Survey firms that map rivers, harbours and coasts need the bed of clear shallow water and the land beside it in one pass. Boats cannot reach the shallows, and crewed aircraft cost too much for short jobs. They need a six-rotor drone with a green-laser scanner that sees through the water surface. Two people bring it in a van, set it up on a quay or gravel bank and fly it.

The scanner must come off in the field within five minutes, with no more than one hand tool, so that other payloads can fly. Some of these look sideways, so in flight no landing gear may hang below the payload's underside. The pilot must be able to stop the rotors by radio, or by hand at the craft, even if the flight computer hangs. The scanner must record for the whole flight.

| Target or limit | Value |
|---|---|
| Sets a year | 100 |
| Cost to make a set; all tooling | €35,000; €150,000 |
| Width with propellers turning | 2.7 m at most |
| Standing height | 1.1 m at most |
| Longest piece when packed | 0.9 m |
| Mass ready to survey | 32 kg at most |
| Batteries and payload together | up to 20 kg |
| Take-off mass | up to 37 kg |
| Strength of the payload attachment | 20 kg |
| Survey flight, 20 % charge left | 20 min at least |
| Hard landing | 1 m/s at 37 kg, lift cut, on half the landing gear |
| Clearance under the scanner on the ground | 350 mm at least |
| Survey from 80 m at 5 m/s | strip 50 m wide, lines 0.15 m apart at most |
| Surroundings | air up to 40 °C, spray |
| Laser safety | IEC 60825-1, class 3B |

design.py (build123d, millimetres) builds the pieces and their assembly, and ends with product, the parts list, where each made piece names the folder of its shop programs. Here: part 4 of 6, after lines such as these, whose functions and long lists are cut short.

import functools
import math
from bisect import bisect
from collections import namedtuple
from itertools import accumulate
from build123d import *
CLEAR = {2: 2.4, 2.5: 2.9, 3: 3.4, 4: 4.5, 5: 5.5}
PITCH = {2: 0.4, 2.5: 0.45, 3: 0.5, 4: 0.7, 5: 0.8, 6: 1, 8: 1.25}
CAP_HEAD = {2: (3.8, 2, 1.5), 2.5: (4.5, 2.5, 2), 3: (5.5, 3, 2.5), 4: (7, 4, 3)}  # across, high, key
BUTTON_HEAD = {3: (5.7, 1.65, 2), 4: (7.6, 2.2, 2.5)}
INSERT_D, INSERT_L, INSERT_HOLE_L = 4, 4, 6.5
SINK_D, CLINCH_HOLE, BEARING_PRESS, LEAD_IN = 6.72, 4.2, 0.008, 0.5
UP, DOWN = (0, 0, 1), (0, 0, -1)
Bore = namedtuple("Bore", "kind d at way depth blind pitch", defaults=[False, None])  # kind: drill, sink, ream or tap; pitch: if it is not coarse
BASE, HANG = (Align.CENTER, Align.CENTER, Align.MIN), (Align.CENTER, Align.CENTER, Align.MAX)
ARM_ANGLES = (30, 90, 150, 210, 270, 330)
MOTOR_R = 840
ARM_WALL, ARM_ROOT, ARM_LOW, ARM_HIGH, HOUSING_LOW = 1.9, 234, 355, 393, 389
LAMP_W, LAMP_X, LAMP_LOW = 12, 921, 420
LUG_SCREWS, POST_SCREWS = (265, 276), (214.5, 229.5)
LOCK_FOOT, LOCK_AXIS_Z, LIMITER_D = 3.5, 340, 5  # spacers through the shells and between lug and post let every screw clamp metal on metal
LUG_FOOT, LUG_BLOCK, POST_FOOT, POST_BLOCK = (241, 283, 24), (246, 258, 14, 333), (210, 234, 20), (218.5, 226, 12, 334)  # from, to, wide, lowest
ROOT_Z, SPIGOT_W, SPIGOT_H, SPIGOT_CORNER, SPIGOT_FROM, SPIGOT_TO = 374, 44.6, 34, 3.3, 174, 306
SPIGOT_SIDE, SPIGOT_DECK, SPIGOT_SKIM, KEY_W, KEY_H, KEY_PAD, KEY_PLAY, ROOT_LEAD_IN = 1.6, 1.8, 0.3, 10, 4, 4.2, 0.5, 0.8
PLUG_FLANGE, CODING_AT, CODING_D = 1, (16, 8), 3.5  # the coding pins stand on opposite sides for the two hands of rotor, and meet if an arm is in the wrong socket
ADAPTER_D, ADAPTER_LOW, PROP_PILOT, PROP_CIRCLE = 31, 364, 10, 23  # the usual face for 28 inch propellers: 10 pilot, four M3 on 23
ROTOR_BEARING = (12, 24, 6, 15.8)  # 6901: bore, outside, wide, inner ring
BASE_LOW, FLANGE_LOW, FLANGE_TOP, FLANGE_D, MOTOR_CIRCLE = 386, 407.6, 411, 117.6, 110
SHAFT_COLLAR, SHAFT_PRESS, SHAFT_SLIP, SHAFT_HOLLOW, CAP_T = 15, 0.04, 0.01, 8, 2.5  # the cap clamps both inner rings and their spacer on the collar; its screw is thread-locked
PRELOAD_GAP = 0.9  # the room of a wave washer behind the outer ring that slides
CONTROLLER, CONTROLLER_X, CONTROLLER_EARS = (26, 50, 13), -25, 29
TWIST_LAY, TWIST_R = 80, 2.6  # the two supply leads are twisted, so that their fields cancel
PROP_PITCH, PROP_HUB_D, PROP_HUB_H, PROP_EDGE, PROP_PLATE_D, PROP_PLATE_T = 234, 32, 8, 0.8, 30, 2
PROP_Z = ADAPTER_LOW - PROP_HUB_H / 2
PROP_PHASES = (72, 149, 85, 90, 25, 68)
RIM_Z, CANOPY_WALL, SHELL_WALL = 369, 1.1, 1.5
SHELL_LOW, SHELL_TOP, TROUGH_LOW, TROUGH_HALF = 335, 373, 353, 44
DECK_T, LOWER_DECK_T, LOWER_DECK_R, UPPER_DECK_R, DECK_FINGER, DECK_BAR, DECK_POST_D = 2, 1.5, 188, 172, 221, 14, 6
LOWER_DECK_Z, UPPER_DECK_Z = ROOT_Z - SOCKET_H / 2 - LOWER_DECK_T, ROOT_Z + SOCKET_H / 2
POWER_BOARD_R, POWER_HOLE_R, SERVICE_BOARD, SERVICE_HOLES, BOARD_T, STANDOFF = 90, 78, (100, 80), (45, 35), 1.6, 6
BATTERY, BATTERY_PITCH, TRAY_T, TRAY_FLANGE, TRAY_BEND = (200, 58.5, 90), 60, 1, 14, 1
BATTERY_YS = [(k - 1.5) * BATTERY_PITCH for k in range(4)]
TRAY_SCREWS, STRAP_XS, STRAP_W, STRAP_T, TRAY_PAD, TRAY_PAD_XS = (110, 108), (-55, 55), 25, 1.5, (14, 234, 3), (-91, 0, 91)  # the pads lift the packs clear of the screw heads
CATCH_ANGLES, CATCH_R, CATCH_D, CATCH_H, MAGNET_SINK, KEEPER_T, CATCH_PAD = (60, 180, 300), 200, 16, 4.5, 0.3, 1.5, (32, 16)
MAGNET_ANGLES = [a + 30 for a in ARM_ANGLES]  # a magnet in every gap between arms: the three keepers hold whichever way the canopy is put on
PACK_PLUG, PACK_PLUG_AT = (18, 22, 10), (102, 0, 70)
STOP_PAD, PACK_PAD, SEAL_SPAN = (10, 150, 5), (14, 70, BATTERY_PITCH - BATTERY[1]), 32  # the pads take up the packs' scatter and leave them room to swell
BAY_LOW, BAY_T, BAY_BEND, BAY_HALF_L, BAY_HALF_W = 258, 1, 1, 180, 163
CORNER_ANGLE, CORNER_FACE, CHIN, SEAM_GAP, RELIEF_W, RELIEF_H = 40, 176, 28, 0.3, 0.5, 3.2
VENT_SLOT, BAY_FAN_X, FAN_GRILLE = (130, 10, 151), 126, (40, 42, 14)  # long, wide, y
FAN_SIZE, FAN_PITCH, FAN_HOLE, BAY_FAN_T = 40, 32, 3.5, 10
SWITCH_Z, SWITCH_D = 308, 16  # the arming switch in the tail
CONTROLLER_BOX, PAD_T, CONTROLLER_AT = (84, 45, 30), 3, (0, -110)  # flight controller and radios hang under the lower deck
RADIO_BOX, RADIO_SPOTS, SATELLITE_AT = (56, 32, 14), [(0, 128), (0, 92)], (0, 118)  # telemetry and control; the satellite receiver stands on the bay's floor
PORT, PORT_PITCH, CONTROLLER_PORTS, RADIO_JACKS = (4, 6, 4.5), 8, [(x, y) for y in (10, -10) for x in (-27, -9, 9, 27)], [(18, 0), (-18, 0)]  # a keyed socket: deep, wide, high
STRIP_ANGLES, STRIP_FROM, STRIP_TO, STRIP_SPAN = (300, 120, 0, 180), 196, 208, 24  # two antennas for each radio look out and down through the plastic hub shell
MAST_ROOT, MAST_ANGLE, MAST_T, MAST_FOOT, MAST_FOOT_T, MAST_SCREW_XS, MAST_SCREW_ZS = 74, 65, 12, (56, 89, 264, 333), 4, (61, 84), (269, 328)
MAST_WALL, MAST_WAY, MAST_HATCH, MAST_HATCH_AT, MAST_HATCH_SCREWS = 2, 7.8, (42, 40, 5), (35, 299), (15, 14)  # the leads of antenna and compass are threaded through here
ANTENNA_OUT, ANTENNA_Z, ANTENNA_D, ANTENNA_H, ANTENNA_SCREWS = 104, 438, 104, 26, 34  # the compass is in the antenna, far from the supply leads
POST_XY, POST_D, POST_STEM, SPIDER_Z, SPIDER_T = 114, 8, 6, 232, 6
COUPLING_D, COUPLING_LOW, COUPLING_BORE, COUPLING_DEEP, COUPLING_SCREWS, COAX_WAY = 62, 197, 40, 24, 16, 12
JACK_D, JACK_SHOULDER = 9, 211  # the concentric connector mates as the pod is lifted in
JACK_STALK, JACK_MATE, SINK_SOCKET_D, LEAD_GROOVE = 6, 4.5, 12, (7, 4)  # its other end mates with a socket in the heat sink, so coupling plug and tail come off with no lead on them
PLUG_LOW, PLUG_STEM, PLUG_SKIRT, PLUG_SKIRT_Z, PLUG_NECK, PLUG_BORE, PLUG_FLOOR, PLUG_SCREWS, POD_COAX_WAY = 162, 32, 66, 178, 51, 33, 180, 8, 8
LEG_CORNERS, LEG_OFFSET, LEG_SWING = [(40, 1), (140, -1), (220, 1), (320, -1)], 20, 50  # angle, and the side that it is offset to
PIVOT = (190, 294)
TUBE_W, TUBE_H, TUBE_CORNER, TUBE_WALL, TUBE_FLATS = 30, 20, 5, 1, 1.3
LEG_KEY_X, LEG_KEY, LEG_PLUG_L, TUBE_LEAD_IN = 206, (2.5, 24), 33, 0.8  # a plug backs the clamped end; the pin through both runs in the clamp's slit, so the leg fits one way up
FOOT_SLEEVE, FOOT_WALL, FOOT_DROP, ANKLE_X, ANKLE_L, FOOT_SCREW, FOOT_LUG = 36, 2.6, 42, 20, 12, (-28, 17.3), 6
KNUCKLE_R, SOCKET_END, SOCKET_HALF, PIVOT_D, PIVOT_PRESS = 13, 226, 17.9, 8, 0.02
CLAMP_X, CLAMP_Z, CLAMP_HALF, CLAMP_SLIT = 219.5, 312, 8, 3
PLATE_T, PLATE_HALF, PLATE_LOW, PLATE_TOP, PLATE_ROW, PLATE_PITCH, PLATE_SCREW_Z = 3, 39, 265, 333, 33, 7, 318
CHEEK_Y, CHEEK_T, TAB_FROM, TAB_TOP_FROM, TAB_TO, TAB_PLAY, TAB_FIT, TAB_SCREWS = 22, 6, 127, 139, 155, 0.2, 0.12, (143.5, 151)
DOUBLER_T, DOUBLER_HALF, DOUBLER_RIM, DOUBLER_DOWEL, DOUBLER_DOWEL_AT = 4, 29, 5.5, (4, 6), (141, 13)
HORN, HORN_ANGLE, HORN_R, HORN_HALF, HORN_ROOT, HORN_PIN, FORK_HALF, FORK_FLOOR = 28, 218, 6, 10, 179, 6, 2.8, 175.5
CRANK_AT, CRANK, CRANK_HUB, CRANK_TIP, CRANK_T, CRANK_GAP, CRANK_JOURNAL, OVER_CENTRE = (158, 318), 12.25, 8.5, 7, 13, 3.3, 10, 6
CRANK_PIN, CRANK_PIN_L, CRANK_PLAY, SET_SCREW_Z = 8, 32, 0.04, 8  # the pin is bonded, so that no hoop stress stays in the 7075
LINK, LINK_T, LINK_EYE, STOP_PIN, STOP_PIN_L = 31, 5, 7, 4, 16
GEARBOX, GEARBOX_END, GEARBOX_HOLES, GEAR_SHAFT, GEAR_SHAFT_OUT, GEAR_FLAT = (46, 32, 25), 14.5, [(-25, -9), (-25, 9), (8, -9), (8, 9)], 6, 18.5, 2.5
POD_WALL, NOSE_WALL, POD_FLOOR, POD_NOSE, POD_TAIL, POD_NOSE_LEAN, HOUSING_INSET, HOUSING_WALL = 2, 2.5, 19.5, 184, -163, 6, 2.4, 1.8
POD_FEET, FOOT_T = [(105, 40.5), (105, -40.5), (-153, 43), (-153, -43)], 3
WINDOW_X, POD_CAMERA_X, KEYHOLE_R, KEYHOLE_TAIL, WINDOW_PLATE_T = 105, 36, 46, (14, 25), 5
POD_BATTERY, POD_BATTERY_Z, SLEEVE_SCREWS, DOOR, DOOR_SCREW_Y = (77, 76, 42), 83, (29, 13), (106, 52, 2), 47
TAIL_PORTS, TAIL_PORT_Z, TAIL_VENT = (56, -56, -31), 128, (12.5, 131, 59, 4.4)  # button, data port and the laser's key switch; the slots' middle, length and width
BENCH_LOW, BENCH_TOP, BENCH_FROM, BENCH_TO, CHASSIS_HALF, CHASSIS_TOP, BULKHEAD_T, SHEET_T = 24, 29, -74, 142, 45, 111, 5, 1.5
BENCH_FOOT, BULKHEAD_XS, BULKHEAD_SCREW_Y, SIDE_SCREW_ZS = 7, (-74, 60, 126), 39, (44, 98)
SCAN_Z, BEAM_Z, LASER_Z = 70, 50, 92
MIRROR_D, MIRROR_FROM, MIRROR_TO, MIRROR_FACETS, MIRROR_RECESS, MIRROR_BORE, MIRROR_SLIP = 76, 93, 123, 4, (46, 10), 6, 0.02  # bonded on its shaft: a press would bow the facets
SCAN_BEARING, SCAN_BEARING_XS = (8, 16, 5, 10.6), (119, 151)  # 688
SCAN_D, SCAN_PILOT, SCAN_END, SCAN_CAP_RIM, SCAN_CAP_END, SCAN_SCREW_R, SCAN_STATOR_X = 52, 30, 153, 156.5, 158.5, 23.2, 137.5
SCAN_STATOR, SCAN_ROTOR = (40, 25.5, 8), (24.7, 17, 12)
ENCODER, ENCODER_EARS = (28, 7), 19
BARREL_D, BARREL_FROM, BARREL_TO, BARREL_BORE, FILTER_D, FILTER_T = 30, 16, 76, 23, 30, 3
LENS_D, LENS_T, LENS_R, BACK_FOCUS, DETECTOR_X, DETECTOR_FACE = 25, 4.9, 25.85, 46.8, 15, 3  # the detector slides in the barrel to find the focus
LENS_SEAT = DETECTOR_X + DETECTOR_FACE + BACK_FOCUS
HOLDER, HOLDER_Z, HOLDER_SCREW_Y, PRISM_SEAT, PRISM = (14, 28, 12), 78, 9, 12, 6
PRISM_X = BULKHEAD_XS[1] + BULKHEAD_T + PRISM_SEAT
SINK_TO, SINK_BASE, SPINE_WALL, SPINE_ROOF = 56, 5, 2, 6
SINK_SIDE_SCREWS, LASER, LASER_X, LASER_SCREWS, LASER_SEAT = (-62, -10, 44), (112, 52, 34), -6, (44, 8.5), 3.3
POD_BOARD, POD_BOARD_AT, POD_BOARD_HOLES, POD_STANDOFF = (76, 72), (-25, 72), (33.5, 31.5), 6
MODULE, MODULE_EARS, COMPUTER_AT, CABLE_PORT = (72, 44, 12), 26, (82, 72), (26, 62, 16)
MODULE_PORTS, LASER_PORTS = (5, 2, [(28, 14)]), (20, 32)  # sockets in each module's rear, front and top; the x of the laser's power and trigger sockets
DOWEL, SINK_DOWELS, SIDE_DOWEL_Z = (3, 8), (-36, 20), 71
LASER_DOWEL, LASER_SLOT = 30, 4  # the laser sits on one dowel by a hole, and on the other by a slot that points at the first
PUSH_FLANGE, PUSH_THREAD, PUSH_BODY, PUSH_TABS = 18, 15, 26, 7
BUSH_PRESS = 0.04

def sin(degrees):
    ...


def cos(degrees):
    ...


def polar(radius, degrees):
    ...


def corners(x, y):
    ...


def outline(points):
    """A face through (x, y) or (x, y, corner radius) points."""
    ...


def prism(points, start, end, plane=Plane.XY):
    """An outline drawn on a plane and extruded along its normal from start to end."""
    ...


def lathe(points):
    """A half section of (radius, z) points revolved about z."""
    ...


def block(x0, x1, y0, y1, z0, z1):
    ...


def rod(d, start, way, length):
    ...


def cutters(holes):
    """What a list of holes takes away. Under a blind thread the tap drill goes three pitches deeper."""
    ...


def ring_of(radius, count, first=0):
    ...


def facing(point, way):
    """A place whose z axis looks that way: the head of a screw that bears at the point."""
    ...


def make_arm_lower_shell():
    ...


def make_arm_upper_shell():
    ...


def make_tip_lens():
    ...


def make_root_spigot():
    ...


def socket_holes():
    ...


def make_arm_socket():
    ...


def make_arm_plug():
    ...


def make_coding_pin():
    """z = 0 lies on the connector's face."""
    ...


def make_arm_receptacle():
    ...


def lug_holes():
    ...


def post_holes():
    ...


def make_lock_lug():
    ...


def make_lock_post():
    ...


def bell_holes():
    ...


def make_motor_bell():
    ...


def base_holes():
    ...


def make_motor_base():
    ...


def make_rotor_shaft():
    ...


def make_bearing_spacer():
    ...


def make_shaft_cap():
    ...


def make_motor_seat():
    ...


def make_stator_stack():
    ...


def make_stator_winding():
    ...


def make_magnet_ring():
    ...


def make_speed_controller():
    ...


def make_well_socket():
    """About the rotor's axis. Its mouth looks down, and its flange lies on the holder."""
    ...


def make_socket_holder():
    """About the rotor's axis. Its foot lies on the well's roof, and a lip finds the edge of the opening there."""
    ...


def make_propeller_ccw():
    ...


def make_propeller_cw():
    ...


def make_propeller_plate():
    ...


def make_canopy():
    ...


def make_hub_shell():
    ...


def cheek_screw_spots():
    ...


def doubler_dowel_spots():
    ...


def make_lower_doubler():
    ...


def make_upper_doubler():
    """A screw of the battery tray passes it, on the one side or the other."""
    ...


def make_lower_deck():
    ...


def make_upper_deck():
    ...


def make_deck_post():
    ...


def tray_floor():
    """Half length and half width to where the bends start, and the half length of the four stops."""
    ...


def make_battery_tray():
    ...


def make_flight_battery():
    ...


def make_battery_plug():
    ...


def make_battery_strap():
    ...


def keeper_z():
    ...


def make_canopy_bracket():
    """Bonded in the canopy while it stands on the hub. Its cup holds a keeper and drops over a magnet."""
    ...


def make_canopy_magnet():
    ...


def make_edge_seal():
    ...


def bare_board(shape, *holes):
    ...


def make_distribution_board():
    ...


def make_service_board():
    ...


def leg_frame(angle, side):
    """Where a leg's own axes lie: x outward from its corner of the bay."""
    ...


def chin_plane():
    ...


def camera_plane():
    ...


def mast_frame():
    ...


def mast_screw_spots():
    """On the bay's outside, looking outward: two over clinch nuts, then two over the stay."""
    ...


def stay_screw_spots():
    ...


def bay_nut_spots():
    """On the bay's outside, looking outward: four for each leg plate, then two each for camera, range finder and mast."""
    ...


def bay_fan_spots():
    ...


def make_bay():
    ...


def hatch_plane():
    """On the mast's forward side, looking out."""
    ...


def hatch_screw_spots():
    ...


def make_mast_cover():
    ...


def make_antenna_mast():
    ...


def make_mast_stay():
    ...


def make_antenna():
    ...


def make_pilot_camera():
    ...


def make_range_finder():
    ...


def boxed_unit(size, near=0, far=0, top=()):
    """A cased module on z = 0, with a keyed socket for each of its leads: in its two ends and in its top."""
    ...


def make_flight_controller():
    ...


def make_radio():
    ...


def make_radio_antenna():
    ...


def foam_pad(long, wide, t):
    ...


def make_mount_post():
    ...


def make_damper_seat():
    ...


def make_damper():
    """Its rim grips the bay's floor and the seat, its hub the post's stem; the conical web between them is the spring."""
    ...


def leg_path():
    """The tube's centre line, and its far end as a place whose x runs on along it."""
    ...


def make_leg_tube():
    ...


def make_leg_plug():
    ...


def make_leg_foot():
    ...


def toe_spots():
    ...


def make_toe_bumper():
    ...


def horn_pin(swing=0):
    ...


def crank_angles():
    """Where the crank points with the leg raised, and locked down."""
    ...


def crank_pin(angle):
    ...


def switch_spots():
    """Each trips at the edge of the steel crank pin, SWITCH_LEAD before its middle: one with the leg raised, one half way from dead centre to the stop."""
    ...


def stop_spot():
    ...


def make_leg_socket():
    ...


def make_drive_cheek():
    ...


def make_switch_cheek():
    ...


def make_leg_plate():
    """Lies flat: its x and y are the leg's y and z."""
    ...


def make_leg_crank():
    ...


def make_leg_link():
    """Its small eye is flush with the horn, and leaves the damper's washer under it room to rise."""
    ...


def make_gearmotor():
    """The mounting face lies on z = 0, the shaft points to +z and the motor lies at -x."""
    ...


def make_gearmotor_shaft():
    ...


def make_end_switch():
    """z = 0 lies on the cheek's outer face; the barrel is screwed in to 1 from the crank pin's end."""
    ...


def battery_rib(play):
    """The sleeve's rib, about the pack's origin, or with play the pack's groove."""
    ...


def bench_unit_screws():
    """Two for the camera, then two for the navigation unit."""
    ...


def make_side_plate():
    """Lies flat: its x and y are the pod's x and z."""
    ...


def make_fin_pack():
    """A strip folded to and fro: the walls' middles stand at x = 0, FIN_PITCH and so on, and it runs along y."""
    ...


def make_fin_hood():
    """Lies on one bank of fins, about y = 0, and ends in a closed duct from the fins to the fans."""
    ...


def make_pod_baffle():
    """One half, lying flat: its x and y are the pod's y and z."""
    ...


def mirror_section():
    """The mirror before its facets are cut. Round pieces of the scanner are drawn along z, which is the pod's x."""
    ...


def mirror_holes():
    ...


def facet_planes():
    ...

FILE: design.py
def make_scan_mirror():
    with BuildPart() as pyramid:
        add(lathe(mirror_section()))
        for facet in facet_planes():
            split(bisect_by=facet, keep=Keep.BOTTOM)
        add(cutters(mirror_holes()), mode=Mode.SUBTRACT)
    return pyramid.part


def scan_shaft_section():
    (first, second), r, wide = SCAN_BEARING_XS, SCAN_BEARING[0] / 2 - 0.01, SCAN_BEARING[2]  # the inner rings slide on and are bonded, so no press goes through the balls
    nose, step, seat, rotor = (MIRROR_BORE - MIRROR_SLIP) / 2, MIRROR_TO - MIRROR_RECESS[1], SCAN_ROTOR[1] / 2 - 0.015, SCAN_STATOR_X - 2
    end = SCAN_CAP_END + ENCODER[1] - 1
    return [(0, MIRROR_FROM), (nose - 0.4, MIRROR_FROM), (nose, MIRROR_FROM + 1), (nose, step), (r - 0.3, step), (r, step + 0.3), (r, first + wide), (r + 1.2, first + wide), (r + 1.2, rotor - 2), (seat + 1, rotor - 2), (seat + 1, rotor),
            (seat, rotor), (seat, rotor + SCAN_ROTOR[2]), (r + 1.2, rotor + SCAN_ROTOR[2]), (r + 1.2, second), (r, second), (r, second + wide - 0.3), (r - 0.3, second + wide), (3, second + wide), (3, end - 0.3), (2.7, end), (0, end)]


def make_scan_shaft():
    with BuildPart() as shaft:
        add(lathe(scan_shaft_section()))
    return shaft.part


def scan_housing_section():
    first, wall, seat, stator = SCAN_BEARING_XS[0], BULKHEAD_XS[2], (SCAN_BEARING[1] - BEARING_PRESS) / 2, SCAN_STATOR[0] / 2
    pilot, face = SCAN_PILOT / 2 - 0.02, wall + BULKHEAD_T
    return [(seat - 1.2, first - 2), (seat + 3, first - 2), (seat + 3, wall), (pilot - 0.4, wall), (pilot, wall + 0.4), (pilot, face), (SCAN_D / 2, face), (SCAN_D / 2, SCAN_END), (stator + 0.025, SCAN_END), (stator + 0.025, SCAN_STATOR_X),
            (stator - 1, SCAN_STATOR_X), (stator - 1, face + 1.8), (seat + 0.6, face + 1.8), (seat + 0.6, first + SCAN_BEARING[2] + 1), (seat, first + SCAN_BEARING[2]), (seat, first), (seat - 1.2, first)]


def scan_screw_holes(top, depth):
    return [Bore("drill", 3.2, (*p, top), DOWN, depth) for p in ring_of(SCAN_SCREW_R, 4, 45)]


def scan_housing_holes():
    return [*scan_screw_holes(SCAN_END, SCAN_END - BULKHEAD_XS[2] - BULKHEAD_T), Bore("drill", 5, (SCAN_D / 2, 0, SCAN_END - 5), (-1, 0, 0), 7)]


def make_scanner_housing():
    with BuildPart() as housing:
        add(lathe(scan_housing_section()))
        add(cutters(scan_housing_holes()), mode=Mode.SUBTRACT)
    return housing.part


def scan_cap_section():
    second, seat, spigot = SCAN_BEARING_XS[1], SCAN_BEARING[1] / 2 + 0.01, SCAN_STATOR[0] / 2
    floor = second + SCAN_BEARING[2] + PRELOAD_GAP
    return [(seat, second), (spigot - 0.4, second), (spigot, second + 0.4), (spigot, SCAN_END), (SCAN_D / 2, SCAN_END), (SCAN_D / 2, SCAN_CAP_RIM), (spigot, SCAN_CAP_RIM), (spigot, SCAN_CAP_END),
            (seat - 2, SCAN_CAP_END), (seat - 2, floor), (seat, floor)]


def scan_cap_holes():
    return [*scan_screw_holes(SCAN_CAP_RIM, SCAN_CAP_RIM - SCAN_END), *(Bore("tap", 3, (s * (ENCODER_EARS - 2), 0, SCAN_CAP_END), DOWN, SCAN_CAP_END - SCAN_BEARING_XS[1]) for s in (1, -1))]


def make_scanner_cap():
    with BuildPart() as cap:
        add(lathe(scan_cap_section()))
        add(cutters(scan_cap_holes()), mode=Mode.SUBTRACT)
    return cap.part


def make_scan_stator():
    across, bore, high = SCAN_STATOR
    with BuildPart() as stator:
        add(sleeve(bore, across, 0, high))
        with Locations((0, 0, high / 2)), PolarLocations(16.1, 12):  # coils
            Box(4, 6.4, high + 7.2)
    return stator.part


def make_encoder():
    with BuildPart() as encoder:
        Cylinder(ENCODER[0] / 2 - 1, ENCODER[1], align=BASE)
        Box(2 * ENCODER_EARS + 3, 8, 2, align=BASE)
        add([rod(21, (0, 0, 0), UP, ENCODER[1] - 0.6), *(rod(3.2, (s * (ENCODER_EARS - 2), 0, 0), UP, 2) for s in (1, -1))], mode=Mode.SUBTRACT)
    return encoder.part


def barrel_section():
    r, face, lens, mouth = BARREL_D / 2, BULKHEAD_XS[1] + BULKHEAD_T, LENS_D / 2 + 0.05, FILTER_D / 2 + 0.05
    return [(BARREL_BORE / 2, BARREL_FROM), (r - 0.5, BARREL_FROM), (r, BARREL_FROM + 0.5), (r, face), (r + 1.5, face), (r + 1.5, BARREL_TO),
            (mouth, BARREL_TO), (mouth, BARREL_TO - FILTER_T), (lens, BARREL_TO - FILTER_T), (lens, LENS_SEAT), (BARREL_BORE / 2, LENS_SEAT)]


def barrel_holes():
    return [Bore("tap", 3, (0, BARREL_D / 2, BARREL_FROM + 4), (0, -1, 0), (BARREL_D - BARREL_BORE) / 2 + 0.5)]


def make_receiver_barrel():
    with BuildPart() as barrel:
        add(lathe(barrel_section()))
        add(cutters(barrel_holes()), mode=Mode.SUBTRACT)
    return barrel.part


def make_receiver_lens():
    with BuildPart() as lens:
        Cylinder(LENS_D / 2, LENS_T, align=BASE)
        with Locations((0, 0, LENS_T - LENS_R)):
            Sphere(LENS_R, mode=Mode.INTERSECT)
    return lens.part


def make_detector():
    with BuildPart() as detector:
        add(lathe([(0, -28), (BARREL_D / 2, -28), (BARREL_D / 2, 0), (BARREL_BORE / 2 - 0.03, 0), (BARREL_BORE / 2 - 0.03, 8), (8, 8), (8, DETECTOR_FACE), (0, DETECTOR_FACE)]))
    return detector.part


def holder_holes():
    return [Bore("drill", CLEAR[3], (s * HOLDER_SCREW_Y, 0, HOLDER[0]), DOWN, HOLDER[0]) for s in (1, -1)]


def make_prism_holder():
    with BuildPart() as holder:
        with BuildSketch():
            RectangleRounded(*HOLDER[1:], 2)
        extrude(amount=HOLDER[0])
        add(block(-PRISM / 2 - 0.05, PRISM / 2 + 0.05, -10, 10, PRISM_SEAT, HOLDER[0]), mode=Mode.SUBTRACT)
        add(cutters(holder_holes()), mode=Mode.SUBTRACT)
    return holder.part


def make_periscope_prism():
    half = PRISM / 2
    with BuildPart() as glass:
        add(prism([(PRISM_X, BEAM_Z + half), (PRISM_X + PRISM, BEAM_Z - half), (PRISM_X + PRISM, LASER_Z - half), (PRISM_X, LASER_Z + half)], -half, half, Plane.XZ))
    return glass.part


def make_laser_head():
    with BuildPart() as laser:
        Box(*LASER, align=HANG)
        chamfer(laser.edges().filter_by(Axis.X).group_by(Axis.Z)[0], 5)
        add(rod(14, (LASER[0] / 2, 0, LASER_Z - CHASSIS_TOP), (1, 0, 0), 8))
        add([rod(d, (*p, -LASER[2]), UP, deep) for p in corners(*LASER_SCREWS) for d, deep in ((CLEAR[3], LASER[2]), (6.5, LASER_SEAT))], mode=Mode.SUBTRACT)
        with BuildSketch():
            with Locations((LASER_DOWEL, 0)):
                Circle((DOWEL[0] + 0.02) / 2)
            with Locations((-LASER_DOWEL, 0)):
                SlotOverall(LASER_SLOT, DOWEL[0] + 0.02)
        extrude(amount=-5, mode=Mode.SUBTRACT)
        with Locations(*[(x - LASER_X, LASER[1] / 2, LASER_Z - CHASSIS_TOP) for x in LASER_PORTS]):
            Box(PORT[1], 2 * PORT[0], PORT[2], mode=Mode.SUBTRACT)
    return laser.part


def make_beam_steerer():
    """Two wedges in cells, which are turned to lay the beam on the receiver's axis and then bonded. z = 0 lies on the bulkhead."""
    with BuildPart() as wedges:
        add(lathe([(0, -3), (2.5, -3), (2.5, -4), (3.97, -4), (3.97, 0), (6.5, 0), (6.5, 4.5), (5.5, 4.5), (5.5, 5.5), (6.5, 5.5), (6.5, 10), (2.5, 10), (2.5, 9), (0, 9)]))
    return wedges.part


def make_pod_camera():
    with BuildPart() as camera:
        Box(26, 48, 2, align=BASE)
        add(lathe([(0, -4.5), (6, -4.5), (6, -2), (8.5, -2), (8.5, 5), (0, 5)]))
        add([rod(3.2, (0, y, 0), UP, 2) for _, y in bench_unit_screws()[:2]], mode=Mode.SUBTRACT)
    return camera.part


def flanged_unit(size, ears, *ports):
    with BuildPart() as unit:
        add(boxed_unit(size, *ports))
        Box(12, 2 * ears + 8, 2, align=BASE)
        add([rod(3.2, (0, s * ears, 0), UP, 2) for s in (1, -1)], mode=Mode.SUBTRACT)
    return unit.part


def make_pod_battery():
    with BuildPart() as pack:
        Box(*POD_BATTERY, align=(Align.MIN, Align.CENTER, Align.CENTER))
        fillet(pack.edges().filter_by(Axis.X), 4)
        with Locations((POD_BATTERY[0], 0)), GridLocations(0, 5, 1, 5):
            Box(12, 0.8, 6, mode=Mode.SUBTRACT)
        add(prism([(0, -8), (8, -8), (8, 9), (2.5, 9), (2.5, 4), (0, 4)], -18, 18, Plane.XZ), mode=Mode.SUBTRACT)  # the grip that it is drawn out by
        add(battery_rib(0.5), mode=Mode.SUBTRACT)
    return pack.part


def make_battery_contact():
    with BuildPart() as contact:
        Box(5, 30, 10, align=(Align.MIN, Align.CENTER, Align.CENTER))
        with GridLocations(0, 5, 1, 5):
            Box(10, 0.8, 5)
    return contact.part


def make_pod_power_board():
    return bare_board(outline(corners(POD_BOARD[0] / 2, POD_BOARD[1] / 2)), corners(*POD_BOARD_HOLES))


@functools.cache
def screw(d, length, button=True):
    """ISO 7380 or ISO 4762; z = 0 bears on the work."""
    across, high, key = (BUTTON_HEAD if button else CAP_HEAD)[d]
    head = [(across / 2, 0.15 * high), (0.4 * across, 0.62 * high), (0.24 * across, high)] if button else [(across / 2, 0.9 * high), (0.45 * across, high)]
    with BuildPart() as fastener:
        add(lathe([(0, -length), (0.38 * d, -length), (d / 2, 0.12 * d - length), (d / 2, 0), (across / 2, 0), *head, (0, high)]))
        add(prism(ring_of(key / 2 / cos(30), 6), 0.45 * high, high), mode=Mode.SUBTRACT)
    return fastener.part


@functools.cache
def sunk_screw(length):
    """ISO 10642 M3; z = 0 is the top of the head."""
    with BuildPart() as fastener:
        add(lathe([(0, -length), (1.2, -length), (1.5, 0.3 - length), (1.5, 1.5 - SINK_D / 2), (SINK_D / 2, 0), (0, 0)]))
        add(prism(ring_of(1 / cos(30), 6), -1.3, 0), mode=Mode.SUBTRACT)
    return fastener.part


@functools.cache
def set_screw(d, length):
    """ISO 4026; z = 0 is its top."""
    with BuildPart() as fastener:
        add(lathe([(0, -length), (0.38 * d, -length), (d / 2, 0.12 * d - length), (d / 2, 0), (0, 0)]))
        add(prism(ring_of(d / 4 / cos(30), 6), -d / 2, 0), mode=Mode.SUBTRACT)
    return fastener.part


@functools.cache
def sleeve(bore, across, low, high):
    """A washer, spacer, insert, pane or bearing ring."""
    with BuildPart() as ring:
        add(lathe([(bore / 2, low), (across / 2, low), (across / 2, high), (bore / 2, high)]))
    return ring.part


@functools.cache
def dowel(d, length):
    with BuildPart() as pin:
        Cylinder(d / 2, length, align=BASE)
        chamfer(pin.edges().filter_by(GeomType.CIRCLE), 0.1 * d)
    return pin.part


@functools.cache
def hexagon(d, flats, high):
    """A nut or a standoff."""
    with BuildPart() as nut:
        add(prism(ring_of(flats / 2 / cos(30), 6), 0, high))
        Hole(d / 2)
    return nut.part


@functools.cache
def flanged_bush(bore, flange_d, length):
    seat = (bore + BUSH_PRESS) / 2 + 1
    with BuildPart() as bush:
        add(lathe([(bore / 2 + 0.02, 1 - length), (seat - 0.3, 1 - length), (seat, 1.8 - length), (seat, 0), (flange_d / 2, 0), (flange_d / 2, 1), (bore / 2 + 0.02, 1)]))
    return bush.part


@functools.cache
def grommet(hole, t):
    """For a sheet from z = 0 to t."""
    r = hole / 2
    with BuildPart() as ring:
        add(lathe([(r - 1.2, -1.5), (r + 0.4, -1.5), (r + 1, 0), (r, 0), (r, t), (r + 1.5, t), (r + 1.5, t + 1.5, 1), (r - 1.2, t + 1.5)]))
    return ring.part


def bearing_rings(bore, outside, wide, inner):
    """The inner ring with its deep groove, and the outer ring with balls and seals."""
    lip, pitch, ball, play = outside / 2 - (inner - bore) / 2, (outside + bore) / 4, (outside - bore) / 8, 0.05
    with BuildPart() as race:
        add(sleeve(bore, inner, 0, wide))
        with Locations((0, 0, wide / 2)):
            Torus(pitch, ball + play, mode=Mode.SUBTRACT)
    with BuildPart() as outer:
        add(lathe([(inner / 2 + play, 0.3), (lip, 0.3), (lip, 0), (outside / 2, 0), (outside / 2, wide), (lip, wide), (lip, wide - 0.3), (inner / 2 + play, wide - 0.3)]))
        with Locations((0, 0, wide / 2)):
            Torus(pitch, ball)
    return race.part, outer.part


@functools.cache
def fan(deep):
    with BuildPart() as unit:
        with BuildSketch():
            RectangleRounded(FAN_SIZE, FAN_SIZE, 3.4)
            Circle(FAN_SIZE / 2 - 1.3, mode=Mode.SUBTRACT)
            with Locations(*corners(FAN_PITCH / 2, FAN_PITCH / 2)):
                Circle(FAN_HOLE / 2, mode=Mode.SUBTRACT)
        extrude(amount=deep)
        Cylinder(10.5, deep - 0.5, align=BASE)
        with PolarLocations(14.5, 3, 30):  # struts
            Box(10, 3, 2, align=BASE)
        with Locations((0, 0, deep / 2 + 1)), PolarLocations(13.8, 7):  # blades
            Box(7.4, 0.8, 8, rotation=(50, 0, 0))
    return unit.part


def panel_barrel():
    """z = 0 lies on the panel."""
    r = SWITCH_D / 2
    return lathe([(0, -PUSH_BODY), (r - 1, -PUSH_BODY), (r - 1, -PUSH_THREAD), (r, -PUSH_THREAD), (r, 0), (PUSH_FLANGE / 2, 0), (PUSH_FLANGE / 2, 1.2), (PUSH_FLANGE / 2 - 0.8, 2), (0, 2)])


def make_push_button():
    with BuildPart() as button:
        add([panel_barrel(), rod(12, (0, 0, 2), UP, 0.3)])
        with Locations((0, 0, -PUSH_BODY)), Locations((0, 0), *ring_of(4, 4)):
            Box(0.5, 2.8, PUSH_TABS, align=HANG)
    return button.part


def make_key_switch():
    with BuildPart() as switch:
        add(panel_barrel())
        Box(1.6, 7, 24, mode=Mode.SUBTRACT)
        with Locations((0, 0, -PUSH_BODY)), Locations(*corners(3, 2.5)):
            Box(0.5, 2.8, PUSH_TABS, align=HANG)
    return switch.part


def make_data_port():
    with BuildPart() as port:
        add(panel_barrel())
        Box(9, 3.4, 14, mode=Mode.SUBTRACT)
    return port.part


def make_coax_jack():
    """The pod's half. Its stalk runs through the coupling plug's bush, and ends in a second plug."""
    r, stalk, tip, foot, top = JACK_D / 2, JACK_STALK / 2, PLUG_LOW - JACK_MATE, PLUG_FLOOR + 1, COUPLING_LOW + COUPLING_DEEP - 1
    with BuildPart() as jack:
        add(lathe([(0, tip), (stalk - 0.5, tip), (stalk, tip + 0.5), (stalk, foot), (r + 1, foot), (r + 1, JACK_SHOULDER), (r, JACK_SHOULDER), (r, top - 1), (r - 1, top), (0, top)]))
    return jack.part


def make_sink_socket():
    """Flush with the heat sink's roof; its outlet lies in the groove there."""
    r, bore, low, floor, (wide, deep) = SINK_SOCKET_D / 2 - 0.02, JACK_STALK / 2 + 0.02, PLUG_LOW - SPINE_ROOF, PLUG_LOW - JACK_MATE - 0.5, LEAD_GROOVE
    with BuildPart() as socket:
        add(lathe([(0, low), (r - LEAD_IN, low), (r, low + LEAD_IN), (r, PLUG_LOW), (bore + LEAD_IN, PLUG_LOW), (bore, PLUG_LOW - LEAD_IN), (bore, floor), (0, floor)]))
        add(block(-PLUG_STEM / 2, 1 - r, 0.2 - wide / 2, wide / 2 - 0.2, PLUG_LOW - deep, PLUG_LOW - 0.2))
    return socket.part


def make_coax_plug():
    """The carrier's half, in the coupling socket's roof."""
    r, body, roof, mouth = JACK_D / 2 + 0.02, COAX_WAY / 2 - 0.02, COUPLING_LOW + COUPLING_DEEP, JACK_SHOULDER + 2
    with BuildPart() as plug:
        add(lathe([(r + 1, mouth), (body + 1, mouth), (body + 1, roof), (body, roof), (body, SPIDER_Z), (0, SPIDER_Z), (0, roof - 0.5), (r, roof - 0.5), (r, mouth + 1)]))
    return plug.part


def make_clinch_nut():
    with BuildPart() as nut:
        add(lathe([(1.5, -0.9), (CLINCH_HOLE / 2, -0.9), (CLINCH_HOLE / 2, 0), (3.15, 0), (3.15, 1.5), (1.5, 1.5)]))
    return nut.part


@functools.cache
def wave_washer(bore, across, t):
    wave = lambda r: Edge.make_spline([(*polar(r, a), (PRELOAD_GAP - t) / 2 * (1 + cos(3 * a))) for a in range(0, 360, 10)], periodic=True)
    with BuildPart() as washer:
        extrude(Face.make_surface_from_curves(wave(bore / 2), wave(across / 2)), amount=t, dir=UP)
    return washer.part


def make_lamp():
    with BuildPart() as lamp:
        add(lathe([(0, 0), (2.9, 0), (2.9, 1), (2.5, 1), (2.5, 8.6, 2.4), (0, 8.6)]))
        Box(3, 0.5, 4, align=HANG)
    return lamp.part


def make_rubber_foot():
    with BuildPart() as foot:
        Cone(4.2, 5, 3, align=HANG)
    return foot.part


def at_leg(point, y, way, angle=0):
    """A place on a pin across the leg, at (x, z): its z looks along y that way, and its x points at that angle."""
    return Location(Plane((point[0], y, point[1]), (cos(angle), 0, sin(angle)), (0, way, 0)))


def seat(place, hole, proud=0.0):
    """Where the head of a screw bears that goes into a hole of a placed piece, standing proud of its mouth."""
    return place * facing(Vector(hole.at) - Vector(hole.way) * proud, -Vector(hole.way))


def xyz(place, point=(0, 0, 0)):
    return [round(v, 4) for v in (place * Pos(*point)).position]


def toward(place, way):
    return [round(b - a, 4) for a, b in zip(xyz(place), xyz(place, way))]


def named(name, count=1, group=0):
    """The copies of a piece in one of its groups."""
    return [f"{name}-{group * count + k + 1}" for k in range(count)]


def put(copies, way, travel, place=Location()):
    return {"put": copies, "from": toward(place, way), "travel": travel}


def made(name, material, finish, **more):
    return {name: {"folder": name.lower().replace(" ", "_"), "material": material, "finish": finish, **more}}


def unit(bought, material, finish, grams, *threads):
    return {"bought": bought, "material": material, "finish": finish, "grams": grams, **({"threads": list(threads)} if threads else {})}


def thread(male, d, start, end, pitch=None):
    return {"male": male, "d": d, "pitch": pitch or PITCH[d], "from": list(start), "to": list(end)}


def tapped(holes):
    return [thread(False, h.d, h.at, Vector(h.at) + Vector(h.way) * h.depth, h.pitch) for h in holes if h.kind == "tap"]


def lead(d, finish, points, place=Location()):
    """A cable on the airframe through points of a placed part."""
    spots = [Vector(xyz(place, p)) for p in points]
    ways = [((b - a).normalized() if a != b else Vector()) + ((c - b).normalized() if c != b else Vector()) for a, b, c in zip([spots[0], *spots], spots, [*spots[1:], spots[-1]])]
    return {"d": d, "finish": finish, "through": [["airframe", list(p), [round(v, 3) for v in w.normalized()]] for p, w in zip(spots, ways)]}

def twisted(points, strand):
    """One strand (1 or -1) of a pair that is twisted, in whole turns, round a line of (x, z) points."""
    line = Wire.make_polygon([(x, 0, z) for x, z in points], close=False)
    count, spots = 4 * round(line.length / TWIST_LAY), []
    for k in range(count + 1):
        way, (across, up) = line % (k / count), polar(strand * TWIST_R, 90 * k)
        spots.append(tuple(line @ (k / count) + Vector(-way.Z * up, across, way.X * up)))
    return spots


if __name__ == "__main__":
    HERE, OUT, IN, LEFT, RIGHT, FLIP = Location(), (1, 0, 0), (-1, 0, 0), (0, 1, 0), (0, -1, 0), Rot(180, 0, 0)
    ARMS = [Rot(0, 0, a) for a in ARM_ANGLES]
    ROOTS = [arm * Pos(0, 0, ROOT_Z) for arm in ARMS]
    MOTORS = [arm * Pos(MOTOR_R, 0) for arm in ARMS]
    HANDS, PLUG_FACE = [(-1) ** k for k in range(6)], SPIGOT_FROM - PLUG_FLANGE
    ROTORS = [Pos(*polar(MOTOR_R, a)) * Rot(0, 0, phase) for a, phase in zip(ARM_ANGLES, PROP_PHASES)]
    ROTOR_BEARING_ZS = (BASE_LOW, FLANGE_TOP - ROTOR_BEARING[2])
    LEGS = [(leg_frame(angle, side), -side) for angle, side in LEG_CORNERS]  # with the side that the gearmotor is on
    FEET = [leg * leg_path()[1] for leg, _ in LEGS]
    RAISED, LOCKED = crank_angles()
    CHEEK_IN, CHEEK_OUT = CHEEK_Y - CHEEK_T / 2, CHEEK_Y + CHEEK_T / 2
    CRANK_Y = CHEEK_IN - CRANK_GAP - CRANK_T
    CRANKS = [leg * at_leg(CRANK_AT, s * m * CRANK_Y, s * m, RAISED) for leg, m in LEGS for s in (1, -1)]  # the driven half, then the idle one
    LINK_ANGLE = math.degrees(math.atan2(*(h - c for h, c in zip(horn_pin()[::-1], crank_pin(RAISED)[::-1]))))
    DECK_TOP, TRAY_Z, FLOOR_Z = LOWER_DECK_Z + LOWER_DECK_T, UPPER_DECK_Z + DECK_T, BAY_LOW + BAY_T
    PACKS = [Pos(0, y, TRAY_Z + TRAY_T + TRAY_PAD[2]) * Rot(0, 0, 180 * (y > 0)) for y in BATTERY_YS]
    CATCHES = [Pos(*polar(CATCH_R, a)) for a in MAGNET_ANGLES]
    BOARD_SPOTS = [*corners(*SERVICE_HOLES), *ring_of(POWER_HOLE_R, 6)]
    SERVICE_Z, DISTRIBUTION_Z = LOWER_DECK_Z - STANDOFF, DECK_TOP + STANDOFF
    SENSORS = [Location(camera_plane()), Location(chin_plane())]
    PANELS = [facing((-BAY_HALF_L, 0, SWITCH_Z), IN), *(facing((POD_TAIL, y, TAIL_PORT_Z), IN) for y in TAIL_PORTS)]
    HUNG = [Pos(*p, LOWER_DECK_Z) * FLIP for p in (CONTROLLER_AT, *RADIO_SPOTS)]
    CONTROLLER_UNIT, TELEMETRY, RECEIVER, SATELLITE = (pad * Pos(0, 0, PAD_T) for pad in (*HUNG, Pos(*SATELLITE_AT, FLOOR_Z)))
    POSTS = [Pos(*p) for p in corners(POST_XY, POST_XY)]
    PLATE_Z = FOOT_T + WINDOW_PLATE_T
    ALONG = Location(Plane.YZ)
    SCAN, BEAM = ALONG * Pos(0, SCAN_Z), ALONG * Pos(0, BEAM_Z)
    SIDE_Y = CHASSIS_HALF + SHEET_T
    MODULES = [Location(Plane((COMPUTER_AT[0], s * SIDE_Y, COMPUTER_AT[1]), IN, (0, s, 0))) for s in (1, -1)]
    BOARD_Y = CHASSIS_HALF + POD_STANDOFF

    arm_lower_shell, arm_upper_shell, root_spigot, arm_socket = make_arm_lower_shell(), make_arm_upper_shell(), make_root_spigot(), make_arm_socket()
    arm_plug, arm_receptacle, lock_lug, lock_post, tip_lens, lamp = make_arm_plug(), make_arm_receptacle(), make_lock_lug(), make_lock_post(), make_tip_lens(), make_lamp()
    motor_seat, motor_base, motor_bell, rotor_shaft, shaft_cap = make_motor_seat(), make_motor_base(), make_motor_bell(), make_rotor_shaft(), make_shaft_cap()
    stator_stack, stator_winding, magnet_ring, speed_controller = make_stator_stack(), make_stator_winding(), make_magnet_ring(), make_speed_controller()
    propeller_ccw, propeller_cw, propeller_plate = make_propeller_ccw(), make_propeller_cw(), make_propeller_plate()
    (rotor_inner, rotor_outer), (scan_inner, scan_outer) = bearing_rings(*ROTOR_BEARING), bearing_rings(*SCAN_BEARING)
    flight_battery, battery_plug, battery_strap, edge_seal = make_flight_battery(), make_battery_plug(), make_battery_strap(), make_edge_seal()
    canopy_bracket, canopy_magnet, bearing_spacer = make_canopy_bracket(), make_canopy_magnet(), make_bearing_spacer()
    drive_cheek, switch_cheek, leg_plate, leg_socket, leg_crank, leg_link = make_drive_cheek(), make_switch_cheek(), make_leg_plate(), make_leg_socket(), make_leg_crank(), make_leg_link()
    gearmotor, gearmotor_shaft, end_switch, leg_tube, leg_foot, toe_bumper = make_gearmotor(), make_gearmotor_shaft(), make_end_switch(), make_leg_tube(), make_leg_foot(), make_toe_bumper()
    radio, radio_pad, mount_post, damper = make_radio(), foam_pad(*RADIO_BOX[:2], PAD_T), make_mount_post(), make_damper()
    side_plate, clinch_nut, rubber_foot, push_button, module = make_side_plate(), make_clinch_nut(), make_rubber_foot(), make_push_button(), flanged_unit(MODULE, MODULE_EARS, *MODULE_PORTS)
    coding_pin, deck_post, leg_plug, radio_antenna, fin_hood, pod_baffle = make_coding_pin(), make_deck_post(), make_leg_plug(), make_radio_antenna(), make_fin_hood(), make_pod_baffle()
    lower_doubler, upper_doubler, damper_seat, fin_pack = make_lower_doubler(), make_upper_doubler(), make_damper_seat(), make_fin_pack()
    well_socket, socket_holder = make_well_socket(), make_socket_holder()
    lock_nut, insert = hexagon(3, 5.5, 4), sleeve(3, INSERT_D, -INSERT_L, 0)

    assembly = Compound(children=[
        Pos(0, 0, LOWER_DECK_Z) * make_lower_deck(),  # Lower deck-1
        Pos(0, 0, UPPER_DECK_Z) * make_upper_deck(),  # Upper deck-1
        *[leg * Pos(0, 0, LOWER_DECK_Z - DOUBLER_T) * lower_doubler for leg, _ in LEGS],  # Lower doubler
        *[leg * Pos(0, 0, UPPER_DECK_Z - DOUBLER_T) * upper_doubler for leg, _ in LEGS],  # Upper doubler
        *[leg * Pos(*p, z - DOUBLER_DOWEL[1]) * dowel(*DOUBLER_DOWEL) for z in (DECK_TOP, TRAY_Z) for leg, _ in LEGS for p in doubler_dowel_spots()],  # Doubler dowel
        HERE * make_hub_shell(),  # Hub shell-1
        HERE * make_canopy(),  # Canopy-1
        *[Rot(0, 0, a) * canopy_bracket for a in CATCH_ANGLES],  # Canopy bracket
        *[Pos(*polar(CATCH_R, a), keeper_z()) * sleeve(0, CATCH_D, 0, KEEPER_T) for a in CATCH_ANGLES],  # Canopy keeper
        *[catch * Pos(0, 0, TRAY_Z) * canopy_magnet for catch in CATCHES],  # Canopy magnet
        *[catch * Pos(0, 0, keeper_z() - MAGNET_SINK) * sunk_screw(12) for catch in CATCHES],  # Magnet screw
        *[catch * Pos(0, 0, UPPER_DECK_Z) * FLIP * lock_nut for catch in CATCHES],  # Magnet nut
        *[Rot(0, 0, a + 30) * edge_seal for a in ARM_ANGLES],  # Edge seal
        *[root * arm_socket for root in ROOTS],  # Arm socket
        *[seat(root, h, LOWER_DECK_T) * screw(4, 8) for root in ROOTS for h in socket_holes()[:4]],  # Lower socket screw
        *[seat(root, h, DECK_T) * screw(4, 8) for root in ROOTS for h in socket_holes()[4:8]],  # Upper socket screw
        *[root * arm_receptacle for root in ROOTS],  # Arm receptacle
        *[seat(root, socket_holes()[-1], DECK_T) * screw(3, 12) for root in ROOTS],  # Receptacle screw
        *[root * facing((PLUG_FACE - 0.3, -hand * CODING_AT[0], CODING_AT[1]), OUT) * coding_pin for root, hand in zip(ROOTS, HANDS)],  # Receptacle coding pin
        *[arm * Pos(x, 0, TROUGH_LOW) * sleeve(3.2, LIMITER_D, 0, SHELL_WALL) for arm in ARMS for x in POST_SCREWS],  # Lock post spacer
        *[arm * Pos(0, 0, TROUGH_LOW) * lock_post for arm in ARMS],  # Lock post
        *[seat(arm * Pos(0, 0, TROUGH_LOW), h) * screw(3, 10) for arm in ARMS for h in post_holes()[:2]],  # Lock post screw
        Pos(0, 0, SERVICE_Z) * FLIP * make_service_board(),  # Service board-1
        Pos(0, 0, DISTRIBUTION_Z) * make_distribution_board(),  # Distribution board-1
        *[Pos(*p, SERVICE_Z if k < 4 else DECK_TOP) * sleeve(3.2, 6, 0, STANDOFF) for k, p in enumerate(BOARD_SPOTS)],  # Board spacer
        *[(Pos(*p, DECK_TOP) if k < 4 else Pos(*p, LOWER_DECK_Z) * FLIP) * screw(3, 16) for k, p in enumerate(BOARD_SPOTS)],  # Board screw
        *[Pos(*p, SERVICE_Z - BOARD_T) * FLIP * lock_nut for p in BOARD_SPOTS[:4]],  # Board nut
        *[Pos(*p, DISTRIBUTION_Z + BOARD_T) * deck_post for p in BOARD_SPOTS[4:]],  # Deck post
        *[Pos(*p, TRAY_Z) * screw(3, 8) for p in BOARD_SPOTS[4:]],  # Deck post screw
        *[Rot(0, 0, a) * radio_antenna for a in STRIP_ANGLES],  # Radio antenna
        Pos(0, 0, TRAY_Z) * make_battery_tray(),  # Battery tray-1
        *[Pos(*p, TRAY_Z + TRAY_T) * screw(3, 14) for p in corners(*TRAY_SCREWS)],  # Tray screw
        *[Pos(*p, UPPER_DECK_Z - DOUBLER_T) * FLIP * lock_nut for p in corners(*TRAY_SCREWS)],  # Tray nut
        *[Pos(x, 0, TRAY_Z + TRAY_T) * foam_pad(*TRAY_PAD) for x in TRAY_PAD_XS],  # Battery pad
        *[Rot(0, 0, 90 * k) * Location(Plane((tray_floor()[k % 2] + TRAY_BEND - STOP_PAD[2], 0, TRAY_Z + TRAY_FLANGE - STOP_PAD[0] / 2), UP, OUT)) * foam_pad(*STOP_PAD) for k in range(4)],  # Stop pad
        *[pack * flight_battery for pack in PACKS],  # Flight battery
        *[Pos(x, y + BATTERY_PITCH / 2 + PACK_PAD[2] / 2, PACKS[0].position.Z + BATTERY[2] / 2) * Rot(90, 0, 0) * foam_pad(*PACK_PAD) for y in BATTERY_YS[:-1] for x in STRAP_XS],  # Pack pad
        *[pack * Pos(PACK_PLUG_AT) * battery_plug for pack in PACKS],  # Battery plug
        *[Pos(x, 0) * battery_strap for x in STRAP_XS],  # Battery strap

        *[arm * arm_lower_shell for arm in ARMS],  # Arm lower shell
        *[arm * arm_upper_shell for arm in ARMS],  # Arm upper shell
        *[root * root_spigot for root in ROOTS],  # Root spigot
        *[root * arm_plug for root in ROOTS],  # Arm plug
        *[root * facing((PLUG_FACE, hand * CODING_AT[0], CODING_AT[1]), IN) * coding_pin for root, hand in zip(ROOTS, HANDS)],  # Plug coding pin
        *[arm * Pos(x, 0, ARM_LOW) * sleeve(3.2, LIMITER_D, 0, ROOT_Z - SPIGOT_H / 2 + KEY_H - ARM_LOW) for arm in ARMS for x in LUG_SCREWS],  # Lock lug spacer
        *[arm * facing((POST_BLOCK[1], 0, LOCK_AXIS_Z), OUT) * sleeve(4.3, 8, 0, LUG_BLOCK[0] - POST_BLOCK[1]) for arm in ARMS],  # Draw spacer
        *[arm * Pos(0, 0, ARM_LOW) * lock_lug for arm in ARMS],  # Lock lug
        *[seat(arm * Pos(0, 0, ARM_LOW), h) * screw(3, 14) for arm in ARMS for h in lug_holes()[:2]],  # Lock lug screw
        *[seat(arm * Pos(0, 0, ARM_LOW), lug_holes()[2]) * screw(4, 40, False) for arm in ARMS],  # Draw screw
        *[arm * tip_lens for arm in ARMS],  # Tip lens
        *[arm * facing((LAMP_X - 0.9, 0, LAMP_LOW + 12), OUT) * lamp for arm in ARMS],  # Tip lamp
        *[motor * Pos(0, 0, FLANGE_TOP) * motor_seat for motor in MOTORS],  # Motor seat
        *[motor * socket_holder for motor in MOTORS],  # Socket holder
        *[motor * well_socket for motor in MOTORS],  # Well socket
        *[motor * motor_base for motor in MOTORS],  # Motor base
        *[motor * Pos(*p, FLANGE_LOW) * FLIP * screw(4, 8, False) for motor in MOTORS for p in ring_of(MOTOR_CIRCLE / 2, 4, 45)],  # Motor screw
        *[motor * stator_stack for motor in MOTORS],  # Rotor stator
        *[motor * stator_winding for motor in MOTORS],  # Rotor winding
        *[motor * Pos(0, 0, z) * rotor_outer for motor in MOTORS for z in ROTOR_BEARING_ZS],  # Rotor bearing outer
        *[motor * Pos(0, 0, z) * rotor_inner for motor in MOTORS for z in ROTOR_BEARING_ZS],  # Rotor bearing inner
        *[motor * Pos(0, 0, ROTOR_BEARING_ZS[1] - PRELOAD_GAP) * wave_washer(19, 23.7, 0.3) for motor in MOTORS],  # Rotor wave washer
        *[motor * Pos(CONTROLLER_X, 0, FLANGE_TOP) * speed_controller for motor in MOTORS],  # Speed controller
        *[seat(motor, h, 2) * screw(3, 6) for motor in MOTORS for h in base_holes()[4:]],  # Controller screw
        *[rotor * motor_bell for rotor in ROTORS],  # Motor bell
        *[rotor * magnet_ring for rotor in ROTORS],  # Magnet ring
        *[rotor * rotor_shaft for rotor in ROTORS],  # Rotor shaft
        *[rotor * Pos(0, 0, BASE_LOW + ROTOR_BEARING[2]) * bearing_spacer for rotor in ROTORS],  # Bearing spacer
        *[rotor * Pos(0, 0, FLANGE_TOP) * shaft_cap for rotor in ROTORS],  # Shaft cap
        *[rotor * Pos(0, 0, FLANGE_TOP + CAP_T) * screw(4, 10) for rotor in ROTORS],  # Cap screw
        *[rotor * Pos(0, 0, PROP_Z) * propeller_ccw for rotor in ROTORS[::2]],  # Propeller ccw
        *[rotor * Pos(0, 0, PROP_Z) * propeller_cw for rotor in ROTORS[1::2]],  # Propeller cw
        *[rotor * Pos(0, 0, ADAPTER_LOW - PROP_HUB_H - PROP_PLATE_T) * propeller_plate for rotor in ROTORS],  # Propeller plate
        *[seat(rotor, h, PROP_HUB_H + PROP_PLATE_T) * screw(3, 16, False) for rotor in ROTORS for h in bell_holes()],  # Propeller screw

        *[leg * at_leg((0, 0), m * CHEEK_Y, -1) * drive_cheek for leg, m in LEGS],  # Drive cheek
        *[leg * at_leg((0, 0), -m * CHEEK_Y, -1) * switch_cheek for leg, m in LEGS],  # Switch cheek
        *[Pos(*p, TRAY_Z) * screw(3, 10) for p in cheek_screw_spots()],  # Cheek screw
        *[leg * ALONG * Pos(0, 0, CORNER_FACE) * leg_plate for leg, _ in LEGS],  # Leg plate
        *[leg * facing((CORNER_FACE + PLATE_T, s * CHEEK_Y, PLATE_SCREW_Z), OUT) * screw(3, 8) for leg, _ in LEGS for s in (1, -1)],  # Leg plate screw
        *[leg * at_leg(PIVOT, s * m * CHEEK_IN, -s * m) * flanged_bush(PIVOT_D, 15, 7) for leg, m in LEGS for s in (1, -1)],  # Pivot bush
        *[leg * at_leg(CRANK_AT, s * m * CHEEK_IN, -s * m) * flanged_bush(CRANK_JOURNAL, 18, 7) for leg, m in LEGS for s in (1, -1)],  # Crank bush
        *[leg * at_leg(stop_spot(), m * (CHEEK_OUT - 0.5), -m) * dowel(STOP_PIN, STOP_PIN_L) for leg, m in LEGS],  # Stop pin
        *[leg * at_leg(CRANK_AT, m * CHEEK_OUT, -m) * gearmotor for leg, m in LEGS],  # Gearmotor
        *[leg * at_leg(CRANK_AT, m * CHEEK_OUT, -m, RAISED) * gearmotor_shaft for leg, m in LEGS],  # Gearmotor shaft
        *[leg * at_leg((CRANK_AT[0] + x, CRANK_AT[1] + z), m * CHEEK_IN, -m) * screw(3, 10) for leg, m in LEGS for x, z in GEARBOX_HOLES],  # Gearmotor screw
        *[leg * at_leg(p, -m * CHEEK_OUT, -m) * end_switch for leg, m in LEGS for p in switch_spots()],  # End switch
        *[crank * leg_crank for crank in CRANKS],  # Leg crank
        *[crank * facing((-CRANK_HUB, 0, SET_SCREW_Z), IN) * set_screw(4, 6) for crank in CRANKS[::2]],  # Crank set screw
        *[leg * at_leg(crank_pin(RAISED), -CRANK_PIN_L / 2, 1) * dowel(CRANK_PIN, CRANK_PIN_L) for leg, _ in LEGS],  # Crank pin
        *[leg * at_leg(crank_pin(RAISED), 0, 1, LINK_ANGLE) * leg_link for leg, _ in LEGS],  # Leg link
        *[leg * leg_socket for leg, _ in LEGS],  # Leg socket
        *[leg * at_leg(PIVOT, -CHEEK_OUT, 1) * dowel(PIVOT_D, 2 * CHEEK_OUT) for leg, _ in LEGS],  # Pivot pin
        *[leg * at_leg(horn_pin(), -HORN_HALF, 1) * dowel(HORN_PIN, 2 * HORN_HALF) for leg, _ in LEGS],  # Horn pin
        *[leg * at_leg((CLAMP_X, CLAMP_Z), CLAMP_HALF, 1) * screw(4, 16, False) for leg, _ in LEGS],  # Leg clamp screw
        *[leg * leg_tube for leg, _ in LEGS],  # Leg tube
        *[leg * Pos(0, 0, PIVOT[1]) * leg_plug for leg, _ in LEGS],  # Leg plug
        *[leg * Pos(LEG_KEY_X, 0, PIVOT[1] - TUBE_H / 2 + 0.1) * dowel(*LEG_KEY) for leg, _ in LEGS],  # Leg key
        *[foot * leg_foot for foot in FEET],  # Leg foot
        *[foot * at_leg(FOOT_SCREW, FOOT_LUG, 1) * screw(3, 16, False) for foot in FEET],  # Foot screw
        *[foot * at_leg(FOOT_SCREW, -FOOT_LUG, -1) * lock_nut for foot in FEET],  # Foot nut
        *[foot * toe * toe_bumper for foot in FEET for toe in toe_spots()],  # Toe bumper

        HERE * make_bay(),  # Bay-1
        *[spot * Pos(0, 0, -BAY_T) * FLIP * clinch_nut for spot in bay_nut_spots()],  # Bay nut
        *[spot * Pos(0, 0, PLATE_T) * screw(3, 6) for spot in bay_nut_spots()[:-2]],  # Bay screw
        SENSORS[0] * make_pilot_camera(),  # Pilot camera-1
        SENSORS[1] * make_range_finder(),  # Range finder-1
        Pos(BAY_FAN_X, 0, FLOOR_Z) * fan(BAY_FAN_T),  # Bay fan-1
        *[Pos(*p, BAY_LOW) * FLIP * screw(3, 16) for p in bay_fan_spots()],  # Bay fan screw
        *[Pos(*p, FLOOR_Z + BAY_FAN_T) * lock_nut for p in bay_fan_spots()],  # Bay fan nut
        HUNG[0] * foam_pad(*CONTROLLER_BOX[:2], PAD_T),  # Controller pad-1
        CONTROLLER_UNIT * make_flight_controller(),  # Flight controller-1
        *[place * Pos(0, 0, -PAD_T) * radio_pad for place in (TELEMETRY, RECEIVER, SATELLITE)],  # Radio pad
        TELEMETRY * radio,  # Telemetry radio-1
        RECEIVER * radio,  # Control receiver-1
        SATELLITE * radio,  # Satellite receiver-1
        PANELS[0] * push_button,  # Arming button-1
        *[panel * Pos(0, 0, -wall) * FLIP * hexagon(SWITCH_D, 19, 3) for panel, wall in zip(PANELS, (BAY_T, *[HOUSING_WALL] * 3))],  # Panel nut
        HERE * make_antenna_mast(),  # Antenna mast-1
        *[spot * Pos(0, 0, MAST_FOOT_T) * screw(3, 8) for spot in mast_screw_spots()],  # Mast screw
        *[spot * Pos(0, 0, -MAST_WALL) * insert for spot in hatch_screw_spots()],  # Mast insert
        Location(hatch_plane()) * make_mast_cover(),  # Mast cover-1
        *[spot * screw(3, 6) for spot in hatch_screw_spots()],  # Mast cover screw
        HERE * make_mast_stay(),  # Mast stay-1
        *[spot * insert for spot in [*(spot * Pos(0, 0, -BAY_T) for spot in mast_screw_spots()[2:]), *(Pos(*p, LOWER_DECK_Z) for p in stay_screw_spots())]],  # Stay insert
        *[Pos(*p, DECK_TOP) * screw(3, 6) for p in stay_screw_spots()],  # Stay screw
        mast_frame() * Pos(ANTENNA_OUT, 0, ANTENNA_Z) * make_antenna(),  # Antenna-1
